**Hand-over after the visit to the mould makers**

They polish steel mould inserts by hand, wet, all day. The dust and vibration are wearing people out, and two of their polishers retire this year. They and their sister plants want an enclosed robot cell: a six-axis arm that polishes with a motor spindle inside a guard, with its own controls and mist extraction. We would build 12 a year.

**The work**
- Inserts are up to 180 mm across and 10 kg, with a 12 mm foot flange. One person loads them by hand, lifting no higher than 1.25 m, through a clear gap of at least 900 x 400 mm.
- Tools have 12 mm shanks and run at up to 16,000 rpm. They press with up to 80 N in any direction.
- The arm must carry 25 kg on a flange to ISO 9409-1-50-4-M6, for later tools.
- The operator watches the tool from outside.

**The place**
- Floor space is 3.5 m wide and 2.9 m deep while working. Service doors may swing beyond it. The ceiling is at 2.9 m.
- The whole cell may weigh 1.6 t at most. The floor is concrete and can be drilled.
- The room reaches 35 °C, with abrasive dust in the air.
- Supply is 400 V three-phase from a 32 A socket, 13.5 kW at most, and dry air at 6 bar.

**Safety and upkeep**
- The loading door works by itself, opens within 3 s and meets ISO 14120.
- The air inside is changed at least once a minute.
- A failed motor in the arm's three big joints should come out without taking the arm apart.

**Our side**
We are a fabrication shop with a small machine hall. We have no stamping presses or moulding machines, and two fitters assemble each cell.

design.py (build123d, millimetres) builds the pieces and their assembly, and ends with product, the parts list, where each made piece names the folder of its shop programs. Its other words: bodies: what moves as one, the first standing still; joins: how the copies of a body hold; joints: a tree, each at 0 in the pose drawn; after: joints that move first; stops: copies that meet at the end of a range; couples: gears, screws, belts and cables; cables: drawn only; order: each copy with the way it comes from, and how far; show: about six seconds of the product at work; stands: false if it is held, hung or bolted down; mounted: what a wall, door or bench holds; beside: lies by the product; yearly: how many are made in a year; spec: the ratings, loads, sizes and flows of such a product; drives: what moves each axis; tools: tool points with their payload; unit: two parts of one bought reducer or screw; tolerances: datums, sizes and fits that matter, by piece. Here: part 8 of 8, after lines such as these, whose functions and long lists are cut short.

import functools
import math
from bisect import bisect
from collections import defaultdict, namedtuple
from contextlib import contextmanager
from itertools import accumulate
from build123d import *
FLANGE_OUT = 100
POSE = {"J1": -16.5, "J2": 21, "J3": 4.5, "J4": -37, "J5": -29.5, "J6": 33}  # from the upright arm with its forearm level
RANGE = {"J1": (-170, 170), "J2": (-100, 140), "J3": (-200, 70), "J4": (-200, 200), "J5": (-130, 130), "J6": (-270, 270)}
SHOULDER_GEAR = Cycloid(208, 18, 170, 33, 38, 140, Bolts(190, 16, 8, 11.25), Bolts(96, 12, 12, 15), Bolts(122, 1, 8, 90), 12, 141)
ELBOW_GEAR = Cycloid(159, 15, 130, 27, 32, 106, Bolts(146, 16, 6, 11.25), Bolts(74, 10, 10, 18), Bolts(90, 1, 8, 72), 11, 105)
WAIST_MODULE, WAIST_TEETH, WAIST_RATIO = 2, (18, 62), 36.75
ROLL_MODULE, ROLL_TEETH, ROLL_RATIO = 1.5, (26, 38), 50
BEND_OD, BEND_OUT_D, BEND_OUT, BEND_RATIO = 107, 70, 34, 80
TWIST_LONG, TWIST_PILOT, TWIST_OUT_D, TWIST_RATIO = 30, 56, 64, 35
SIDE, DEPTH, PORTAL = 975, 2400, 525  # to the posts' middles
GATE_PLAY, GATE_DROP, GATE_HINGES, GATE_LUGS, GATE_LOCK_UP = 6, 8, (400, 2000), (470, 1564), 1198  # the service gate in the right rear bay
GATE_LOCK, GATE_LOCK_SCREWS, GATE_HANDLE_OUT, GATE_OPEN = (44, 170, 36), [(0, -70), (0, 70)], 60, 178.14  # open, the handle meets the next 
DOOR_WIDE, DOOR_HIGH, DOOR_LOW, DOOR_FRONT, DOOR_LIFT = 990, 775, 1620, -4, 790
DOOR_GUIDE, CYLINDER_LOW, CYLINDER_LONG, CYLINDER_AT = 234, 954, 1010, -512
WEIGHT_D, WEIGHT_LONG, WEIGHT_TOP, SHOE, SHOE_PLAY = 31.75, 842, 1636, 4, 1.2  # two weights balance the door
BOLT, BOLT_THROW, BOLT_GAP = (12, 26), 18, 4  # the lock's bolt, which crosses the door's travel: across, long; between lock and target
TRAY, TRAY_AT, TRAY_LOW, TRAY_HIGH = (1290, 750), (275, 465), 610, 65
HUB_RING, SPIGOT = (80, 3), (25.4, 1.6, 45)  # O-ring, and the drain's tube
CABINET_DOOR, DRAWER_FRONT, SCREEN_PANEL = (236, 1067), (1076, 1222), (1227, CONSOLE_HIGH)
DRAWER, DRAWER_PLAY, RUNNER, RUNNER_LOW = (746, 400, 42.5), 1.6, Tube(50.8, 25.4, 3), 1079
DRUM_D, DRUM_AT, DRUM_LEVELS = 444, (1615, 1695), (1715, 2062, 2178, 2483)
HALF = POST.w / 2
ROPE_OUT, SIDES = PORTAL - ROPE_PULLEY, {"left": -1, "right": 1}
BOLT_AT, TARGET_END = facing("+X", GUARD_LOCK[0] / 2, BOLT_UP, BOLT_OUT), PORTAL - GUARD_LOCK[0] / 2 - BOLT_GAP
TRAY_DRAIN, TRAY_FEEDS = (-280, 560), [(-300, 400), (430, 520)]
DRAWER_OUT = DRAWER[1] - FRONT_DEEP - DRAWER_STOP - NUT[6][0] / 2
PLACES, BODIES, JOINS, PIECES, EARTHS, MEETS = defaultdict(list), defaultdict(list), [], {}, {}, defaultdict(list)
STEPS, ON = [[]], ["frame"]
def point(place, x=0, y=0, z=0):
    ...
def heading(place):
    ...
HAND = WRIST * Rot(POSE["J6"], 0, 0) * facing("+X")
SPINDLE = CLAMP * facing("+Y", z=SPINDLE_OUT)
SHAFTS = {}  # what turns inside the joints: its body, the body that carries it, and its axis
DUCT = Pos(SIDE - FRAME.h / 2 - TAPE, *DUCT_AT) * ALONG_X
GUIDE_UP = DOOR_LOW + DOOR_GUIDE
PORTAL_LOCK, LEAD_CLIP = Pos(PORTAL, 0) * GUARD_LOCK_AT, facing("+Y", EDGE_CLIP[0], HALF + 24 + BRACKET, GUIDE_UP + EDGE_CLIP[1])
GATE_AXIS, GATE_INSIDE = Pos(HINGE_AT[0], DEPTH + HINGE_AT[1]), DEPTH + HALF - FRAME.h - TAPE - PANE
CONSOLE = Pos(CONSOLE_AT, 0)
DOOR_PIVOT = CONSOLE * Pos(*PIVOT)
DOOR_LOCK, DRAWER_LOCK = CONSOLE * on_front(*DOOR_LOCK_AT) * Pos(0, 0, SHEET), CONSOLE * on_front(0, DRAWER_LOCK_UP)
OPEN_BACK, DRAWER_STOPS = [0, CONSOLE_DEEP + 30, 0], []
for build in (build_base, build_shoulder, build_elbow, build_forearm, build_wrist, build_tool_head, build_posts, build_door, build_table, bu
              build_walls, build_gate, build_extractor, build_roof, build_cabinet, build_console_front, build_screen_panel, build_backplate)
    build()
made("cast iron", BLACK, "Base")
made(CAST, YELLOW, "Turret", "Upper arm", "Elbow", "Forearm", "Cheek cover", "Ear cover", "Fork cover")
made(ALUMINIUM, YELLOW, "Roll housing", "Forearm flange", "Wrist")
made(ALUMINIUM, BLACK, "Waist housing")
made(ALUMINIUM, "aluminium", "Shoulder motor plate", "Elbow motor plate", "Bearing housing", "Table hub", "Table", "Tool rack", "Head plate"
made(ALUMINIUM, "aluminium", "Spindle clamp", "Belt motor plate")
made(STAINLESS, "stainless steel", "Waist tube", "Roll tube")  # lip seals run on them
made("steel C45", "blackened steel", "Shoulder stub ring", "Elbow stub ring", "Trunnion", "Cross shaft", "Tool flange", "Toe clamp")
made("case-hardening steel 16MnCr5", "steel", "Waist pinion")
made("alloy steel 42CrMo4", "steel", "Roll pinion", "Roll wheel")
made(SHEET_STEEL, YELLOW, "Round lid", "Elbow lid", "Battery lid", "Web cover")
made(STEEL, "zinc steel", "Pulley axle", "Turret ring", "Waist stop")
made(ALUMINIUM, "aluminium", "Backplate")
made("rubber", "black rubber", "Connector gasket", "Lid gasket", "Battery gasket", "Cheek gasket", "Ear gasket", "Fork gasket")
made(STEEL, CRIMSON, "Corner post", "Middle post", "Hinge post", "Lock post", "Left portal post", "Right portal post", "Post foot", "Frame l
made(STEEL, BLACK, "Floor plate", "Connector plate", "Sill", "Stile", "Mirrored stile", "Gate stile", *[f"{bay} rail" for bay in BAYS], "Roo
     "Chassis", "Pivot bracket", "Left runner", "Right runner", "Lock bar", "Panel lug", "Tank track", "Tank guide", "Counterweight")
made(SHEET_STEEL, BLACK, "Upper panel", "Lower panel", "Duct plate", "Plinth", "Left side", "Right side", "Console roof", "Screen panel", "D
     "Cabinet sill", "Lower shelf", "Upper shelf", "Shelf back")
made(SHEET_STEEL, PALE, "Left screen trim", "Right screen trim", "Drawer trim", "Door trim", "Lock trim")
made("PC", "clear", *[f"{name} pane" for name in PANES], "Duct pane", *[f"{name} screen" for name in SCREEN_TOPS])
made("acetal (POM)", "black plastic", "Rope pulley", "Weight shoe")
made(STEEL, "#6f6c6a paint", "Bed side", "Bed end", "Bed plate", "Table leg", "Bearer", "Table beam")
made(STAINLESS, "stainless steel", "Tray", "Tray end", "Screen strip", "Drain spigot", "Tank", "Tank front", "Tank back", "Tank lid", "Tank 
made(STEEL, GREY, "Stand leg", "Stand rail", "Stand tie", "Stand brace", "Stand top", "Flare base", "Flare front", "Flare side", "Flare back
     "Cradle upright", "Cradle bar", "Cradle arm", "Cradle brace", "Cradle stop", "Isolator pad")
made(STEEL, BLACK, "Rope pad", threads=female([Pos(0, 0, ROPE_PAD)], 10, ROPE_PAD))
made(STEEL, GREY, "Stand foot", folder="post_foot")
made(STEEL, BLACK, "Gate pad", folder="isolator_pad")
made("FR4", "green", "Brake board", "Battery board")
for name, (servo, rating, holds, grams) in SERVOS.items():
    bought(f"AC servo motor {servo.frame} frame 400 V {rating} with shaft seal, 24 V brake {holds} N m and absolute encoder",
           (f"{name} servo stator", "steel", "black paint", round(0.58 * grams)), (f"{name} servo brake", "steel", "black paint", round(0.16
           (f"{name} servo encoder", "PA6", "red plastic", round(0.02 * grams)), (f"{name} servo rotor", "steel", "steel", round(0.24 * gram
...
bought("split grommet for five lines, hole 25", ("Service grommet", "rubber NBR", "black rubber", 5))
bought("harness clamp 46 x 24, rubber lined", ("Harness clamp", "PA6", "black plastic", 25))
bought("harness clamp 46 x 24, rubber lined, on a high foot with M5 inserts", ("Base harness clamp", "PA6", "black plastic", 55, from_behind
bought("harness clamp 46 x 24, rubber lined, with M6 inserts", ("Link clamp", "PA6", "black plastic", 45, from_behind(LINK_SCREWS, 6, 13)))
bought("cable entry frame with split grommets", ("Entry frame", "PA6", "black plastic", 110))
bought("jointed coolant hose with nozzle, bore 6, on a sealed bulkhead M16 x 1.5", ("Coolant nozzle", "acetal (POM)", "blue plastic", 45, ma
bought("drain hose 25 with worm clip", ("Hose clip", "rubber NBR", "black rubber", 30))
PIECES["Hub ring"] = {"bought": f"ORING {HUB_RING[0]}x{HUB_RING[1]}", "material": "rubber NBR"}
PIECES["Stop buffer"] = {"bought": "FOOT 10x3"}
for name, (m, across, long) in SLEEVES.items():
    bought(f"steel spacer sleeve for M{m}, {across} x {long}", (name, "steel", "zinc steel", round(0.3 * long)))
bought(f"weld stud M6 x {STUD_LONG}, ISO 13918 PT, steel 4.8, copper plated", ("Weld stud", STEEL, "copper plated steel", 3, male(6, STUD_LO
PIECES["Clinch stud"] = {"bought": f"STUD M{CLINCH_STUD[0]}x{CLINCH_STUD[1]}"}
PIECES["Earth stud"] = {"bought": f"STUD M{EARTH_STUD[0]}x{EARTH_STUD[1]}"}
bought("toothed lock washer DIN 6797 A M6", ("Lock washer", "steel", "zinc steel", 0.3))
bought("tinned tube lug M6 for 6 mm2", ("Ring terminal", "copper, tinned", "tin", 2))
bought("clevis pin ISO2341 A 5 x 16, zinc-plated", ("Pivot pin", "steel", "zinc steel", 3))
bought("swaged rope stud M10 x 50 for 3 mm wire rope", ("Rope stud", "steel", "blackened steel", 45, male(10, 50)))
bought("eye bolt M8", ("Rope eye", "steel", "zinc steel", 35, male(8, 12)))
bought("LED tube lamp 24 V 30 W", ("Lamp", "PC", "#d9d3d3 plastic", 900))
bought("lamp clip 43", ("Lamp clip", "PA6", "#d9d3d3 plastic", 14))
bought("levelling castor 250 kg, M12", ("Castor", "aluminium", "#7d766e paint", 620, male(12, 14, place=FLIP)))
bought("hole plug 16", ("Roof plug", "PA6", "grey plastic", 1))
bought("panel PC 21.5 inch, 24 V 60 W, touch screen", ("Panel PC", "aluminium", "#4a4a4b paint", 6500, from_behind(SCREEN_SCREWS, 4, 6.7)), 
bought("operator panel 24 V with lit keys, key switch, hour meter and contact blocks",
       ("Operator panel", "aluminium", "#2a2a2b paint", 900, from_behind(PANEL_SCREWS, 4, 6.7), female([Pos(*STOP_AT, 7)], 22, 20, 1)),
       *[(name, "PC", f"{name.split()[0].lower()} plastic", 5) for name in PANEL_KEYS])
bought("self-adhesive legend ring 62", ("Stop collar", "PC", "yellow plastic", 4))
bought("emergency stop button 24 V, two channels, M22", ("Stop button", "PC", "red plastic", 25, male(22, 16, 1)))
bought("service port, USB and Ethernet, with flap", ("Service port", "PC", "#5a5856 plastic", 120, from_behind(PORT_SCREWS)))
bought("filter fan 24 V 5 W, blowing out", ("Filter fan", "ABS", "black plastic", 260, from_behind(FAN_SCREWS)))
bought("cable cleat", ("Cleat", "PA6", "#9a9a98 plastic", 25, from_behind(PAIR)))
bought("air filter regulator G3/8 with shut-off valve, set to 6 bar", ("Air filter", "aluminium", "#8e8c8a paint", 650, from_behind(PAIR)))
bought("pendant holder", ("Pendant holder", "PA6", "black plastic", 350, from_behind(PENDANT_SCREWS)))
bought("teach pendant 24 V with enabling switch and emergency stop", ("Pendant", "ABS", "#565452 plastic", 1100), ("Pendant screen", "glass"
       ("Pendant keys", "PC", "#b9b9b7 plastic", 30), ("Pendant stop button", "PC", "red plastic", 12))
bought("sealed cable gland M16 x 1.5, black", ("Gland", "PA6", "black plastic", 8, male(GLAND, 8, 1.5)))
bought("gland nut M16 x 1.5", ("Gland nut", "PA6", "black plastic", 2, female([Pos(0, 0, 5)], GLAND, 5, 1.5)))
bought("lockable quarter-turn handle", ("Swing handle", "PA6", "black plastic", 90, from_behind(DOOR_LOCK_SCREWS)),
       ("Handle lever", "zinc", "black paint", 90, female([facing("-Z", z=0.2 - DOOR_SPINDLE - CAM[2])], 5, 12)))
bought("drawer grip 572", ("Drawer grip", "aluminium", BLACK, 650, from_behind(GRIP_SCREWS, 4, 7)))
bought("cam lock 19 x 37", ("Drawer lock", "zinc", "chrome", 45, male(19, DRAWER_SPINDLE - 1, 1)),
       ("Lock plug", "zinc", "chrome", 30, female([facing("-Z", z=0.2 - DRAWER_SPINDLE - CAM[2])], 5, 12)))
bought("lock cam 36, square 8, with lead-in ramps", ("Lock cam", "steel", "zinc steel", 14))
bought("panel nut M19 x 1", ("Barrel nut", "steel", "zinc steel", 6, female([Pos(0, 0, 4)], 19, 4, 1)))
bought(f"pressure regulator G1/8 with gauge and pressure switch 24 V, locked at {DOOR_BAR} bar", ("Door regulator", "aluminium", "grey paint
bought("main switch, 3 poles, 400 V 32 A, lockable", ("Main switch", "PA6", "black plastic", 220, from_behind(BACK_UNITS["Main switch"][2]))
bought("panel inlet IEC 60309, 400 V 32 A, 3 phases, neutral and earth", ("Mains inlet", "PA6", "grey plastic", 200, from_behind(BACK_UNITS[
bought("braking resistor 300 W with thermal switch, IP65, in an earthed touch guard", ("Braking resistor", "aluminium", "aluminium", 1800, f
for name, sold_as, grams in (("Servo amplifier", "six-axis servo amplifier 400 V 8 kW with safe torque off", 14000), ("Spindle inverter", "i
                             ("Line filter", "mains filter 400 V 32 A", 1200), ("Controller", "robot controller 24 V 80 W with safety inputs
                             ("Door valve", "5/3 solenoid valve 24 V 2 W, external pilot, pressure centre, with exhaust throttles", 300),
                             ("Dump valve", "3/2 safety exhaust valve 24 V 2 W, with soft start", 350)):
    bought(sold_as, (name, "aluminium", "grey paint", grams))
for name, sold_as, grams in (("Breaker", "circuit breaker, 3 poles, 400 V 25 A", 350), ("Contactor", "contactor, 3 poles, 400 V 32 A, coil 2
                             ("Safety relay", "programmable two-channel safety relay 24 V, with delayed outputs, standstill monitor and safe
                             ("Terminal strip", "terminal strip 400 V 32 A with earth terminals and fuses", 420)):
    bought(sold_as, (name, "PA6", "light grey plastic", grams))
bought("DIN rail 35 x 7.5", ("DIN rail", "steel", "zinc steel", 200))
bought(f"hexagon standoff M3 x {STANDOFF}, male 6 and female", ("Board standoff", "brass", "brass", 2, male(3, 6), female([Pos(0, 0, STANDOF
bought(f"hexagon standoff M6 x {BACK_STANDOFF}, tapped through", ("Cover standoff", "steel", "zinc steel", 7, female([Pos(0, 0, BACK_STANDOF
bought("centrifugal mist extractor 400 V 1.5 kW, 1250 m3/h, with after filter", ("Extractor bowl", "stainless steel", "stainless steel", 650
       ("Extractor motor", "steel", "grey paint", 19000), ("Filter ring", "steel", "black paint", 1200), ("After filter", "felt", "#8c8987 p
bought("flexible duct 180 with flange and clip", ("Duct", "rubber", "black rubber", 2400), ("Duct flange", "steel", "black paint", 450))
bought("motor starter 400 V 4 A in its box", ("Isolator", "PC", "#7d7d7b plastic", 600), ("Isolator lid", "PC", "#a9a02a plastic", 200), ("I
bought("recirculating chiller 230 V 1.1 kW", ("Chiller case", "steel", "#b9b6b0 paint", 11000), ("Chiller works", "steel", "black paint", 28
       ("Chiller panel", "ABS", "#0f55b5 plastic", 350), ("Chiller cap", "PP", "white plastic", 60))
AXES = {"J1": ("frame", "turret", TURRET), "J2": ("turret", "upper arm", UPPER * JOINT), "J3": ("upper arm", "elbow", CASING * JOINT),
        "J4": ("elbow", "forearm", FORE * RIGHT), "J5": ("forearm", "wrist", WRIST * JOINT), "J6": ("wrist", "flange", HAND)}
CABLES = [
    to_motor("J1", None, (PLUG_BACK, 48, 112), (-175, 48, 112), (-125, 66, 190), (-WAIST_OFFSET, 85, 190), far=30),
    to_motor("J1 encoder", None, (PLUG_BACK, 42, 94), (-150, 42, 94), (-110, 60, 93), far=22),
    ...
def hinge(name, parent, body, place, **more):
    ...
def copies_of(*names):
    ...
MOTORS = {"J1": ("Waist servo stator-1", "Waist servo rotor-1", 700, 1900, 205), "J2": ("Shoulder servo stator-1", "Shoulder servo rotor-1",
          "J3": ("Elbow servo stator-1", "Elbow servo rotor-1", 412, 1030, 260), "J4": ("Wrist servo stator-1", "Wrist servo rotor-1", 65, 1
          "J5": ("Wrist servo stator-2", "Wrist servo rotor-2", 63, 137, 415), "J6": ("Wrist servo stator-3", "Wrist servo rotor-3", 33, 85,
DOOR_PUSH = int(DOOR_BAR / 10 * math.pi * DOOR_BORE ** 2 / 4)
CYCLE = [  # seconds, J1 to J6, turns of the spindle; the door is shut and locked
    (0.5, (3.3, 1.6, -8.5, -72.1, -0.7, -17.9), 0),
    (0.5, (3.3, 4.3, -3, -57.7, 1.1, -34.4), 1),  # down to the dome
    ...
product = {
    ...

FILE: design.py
    "pieces": PIECES,
    "bodies": {"frame": [], **{body: copies for body, copies in BODIES.items() if body != "frame"}},
    "joins": JOINS,

    "joints": [
        *[hinge(name, *AXES[name], range=[end - POSE[name] for end in RANGE[name]]) for name in AXES],
        *[hinge(body, parent, body, place) for body, (parent, place) in SHAFTS.items()],
        hinge("spindle", "flange", "spindle", SPINDLE),
        {"name": "door", "type": "slide", "on": "frame", "moves": "door", "at": [CYLINDER_AT, HALF + 20, GUIDE_UP], "axis": [0, 0, 1], "range": [-DOOR_LIFT, 0]},
        {"name": "lock bolt", "type": "slide", "on": "frame", "moves": "lock bolt", "at": point(PORTAL_LOCK * BOLT_AT), "axis": heading(PORTAL_LOCK * BOLT_AT), "range": [0, BOLT_THROW], "after": {"door": -DOOR_LIFT}},
        *[{"name": f"{name} weight", "type": "slide", "on": "frame", "moves": f"{name} weight", "at": [side * PORTAL, 0, WEIGHT_TOP], "axis": [0, 0, 1], "range": [0, DOOR_LIFT]}
          for name, side in SIDES.items()],
        hinge("gate", "frame", "gate", GATE_AXIS * Pos(0, 0, GATE_HINGES[0]), range=[0, GATE_OPEN], holds_by="hand"),
        hinge("cabinet door", "frame", "cabinet door", DOOR_PIVOT * Pos(0, 0, CABINET_DOOR[0]), range=[0, 208], holds_by="hand", after={"door lock": -90}),
        hinge("door lock", "cabinet door", "door lock", DOOR_LOCK, range=[-90, 0], holds_by=["Handle lever-1", "Swing handle-1"]),
        {"name": "drawer", "type": "slide", "on": "frame", "moves": "drawer", "at": point(CONSOLE, z=RUNNER_LOW), "axis": [0, -1, 0], "range": [0, DRAWER_OUT], "after": {"drawer lock": -90}},
        hinge("drawer lock", "drawer", "drawer lock", DRAWER_LOCK, range=[-90, 0], holds_by=["Lock plug-1", "Drawer lock-1"]),
    ],
    "stops": [
        *[{"joint": "door", "at": at, "between": ["Cylinder carriage-1", "Cylinder barrel-1"]} for at in (-DOOR_LIFT, 0)],
        *[{"joint": "lock bolt", "at": at, "between": ["Lock bolt-1", "Guard lock-1"]} for at in (0, BOLT_THROW)],
        {"joint": "cabinet door", "at": 0, "between": MEETS["cabinet door"]},
        {"joint": "cabinet door", "at": 208, "between": ["Door trim-1", "Right side-1"]},
        {"joint": "gate", "at": 0, "between": MEETS["gate"][::2]},
        {"joint": "gate", "at": GATE_OPEN, "between": ["Gate handle-1", "Rear rail-2"]},
        {"joint": "drawer", "at": 0, "between": ["Drawer front-1", "Left side-1"]},
        {"joint": "drawer", "at": DRAWER_OUT, "between": ["Drawer-1", DRAWER_STOPS[0]]},
    ],
    "couples": [
        {"follows": "J1 input", "drive": "J1", "ratio": -WAIST_RATIO, "between": ["Waist centre gear-1", "Waist reducer carrier-1"], "unit": True},
        {"follows": "J1 rotor", "drive": "J1 input", "ratio": -WAIST_TEETH[1] / WAIST_TEETH[0], "between": ["Waist pinion-1", "Waist centre gear-1"]},
        {"follows": "J2 rotor", "drive": "J2", "ratio": -SHOULDER_GEAR.ratio, "between": ["Shoulder reducer input-1", "Shoulder reducer carrier-1"], "unit": True},
        {"follows": "J3 rotor", "drive": "J3", "ratio": -ELBOW_GEAR.ratio, "between": ["Elbow reducer input-1", "Elbow reducer carrier-1"], "unit": True},
        {"follows": "J4 input", "drive": "J4", "ratio": -ROLL_RATIO, "between": ["Roll wave generator-1", "Roll reducer output-1"], "unit": True},
        {"follows": "J4 rotor", "drive": "J4 input", "ratio": -ROLL_TEETH[1] / ROLL_TEETH[0], "between": ["Roll pinion-1", "Roll wheel-1"]},
        {"follows": "J5 input", "drive": "J5", "ratio": BEND_RATIO, "between": ["Bend wave generator-1", "Bend reducer output-1"], "unit": True},
        {"follows": "J5 rotor", "drive": "J5 input", "between": ["Keyed pulley-3", "Keyed pulley-1"], "belt": "Bend belt-1"},
        {"follows": "J6 input", "drive": "J6", "ratio": -TWIST_RATIO, "between": ["Twist reducer input-1", "Twist reducer output-1"], "unit": True},
        {"follows": "cross shaft", "drive": "J6 input", "ratio": -1, "between": ["Mitre gear-1", "Mitre gear-2"]},
        {"follows": "J6 rotor", "drive": "cross shaft", "between": ["Cross pulley-1", "Keyed pulley-2"], "belt": "Twist belt-1"},
        *[{"follows": f"{name} weight", "drive": "door", "ratio": -1, "cable": True} for name in SIDES],
    ],
    "drives": [
        *[{"joint": name, "by": [fixed, moving], "rated": rated, "peak": peak, "speed": speed, "brake": True, **({"with": "J5"} if name == "J6" else {})}
          for name, (fixed, moving, rated, peak, speed) in MOTORS.items()],
        {"joint": "spindle", "by": ["Spindle body-1", "Spindle shaft-1"], "rated": 1.3, "peak": 1.9, "speed": 96000},
        {"joint": "door", "by": ["Cylinder barrel-1", "Cylinder carriage-1"], "rated": DOOR_PUSH, "peak": DOOR_PUSH, "speed": 500},
        {"joint": "lock bolt", "by": ["Guard lock-1", "Lock bolt-1"], "rated": 10, "peak": 10, "speed": 150},
    ],
    "tools": [{"on": "Tool flange-1", "at": point(HAND, z=FLANGE_OUT), "payload_kg": 25}],
    "cables": CABLES,
    "order": STEPS[0],
    "show": [{"move": {"door": -DOOR_LIFT}, "seconds": 1.6}, {"move": {"lock bolt": BOLT_THROW}, "seconds": 0.2},
             *[{"move": {**dict(zip(AXES, angles)), "spindle": 360 * turns}, "seconds": seconds} for seconds, angles, turns in CYCLE],
             {"move": {"lock bolt": 0}, "seconds": 0.2}, {"move": {"door": 0}, "seconds": 1.6}],
    "stands": False,  # the cell is anchored to the floor; its console and chiller stand free
    "mounted": copies_of("Floor plate", "Post foot", "Bed side", "Bed end", "Stand foot", "Tank track", "Flare base"),
    "beside": copies_of("Chiller case", "Chiller works", "Chiller grille", "Chiller panel", "Chiller cap"),
    "tolerances": {"together": [["Base", "Waist housing"]]},  # their two dowel holes are reamed as a pair, though each has its own program here
    "spec": {
        "grams": 1400000,
        "volts": 400, "watts": 13500, "mates": [["Tool flange-1", "PCD 50"]],
        "flows": [{"of": "coolant", "bar": 0, "in": [*TRAY_DRAIN, TRAY_LOW], "out": [*TRAY_DRAIN, TRAY_LOW - SPIGOT[2] + 4], "bore": 20},
                  {"of": "air", "bar": 0, "in": point(DUCT, z=10), "out": [*DRUM_AT, DRUM_LEVELS[0] - 10], "bore": 160}],
    },
}
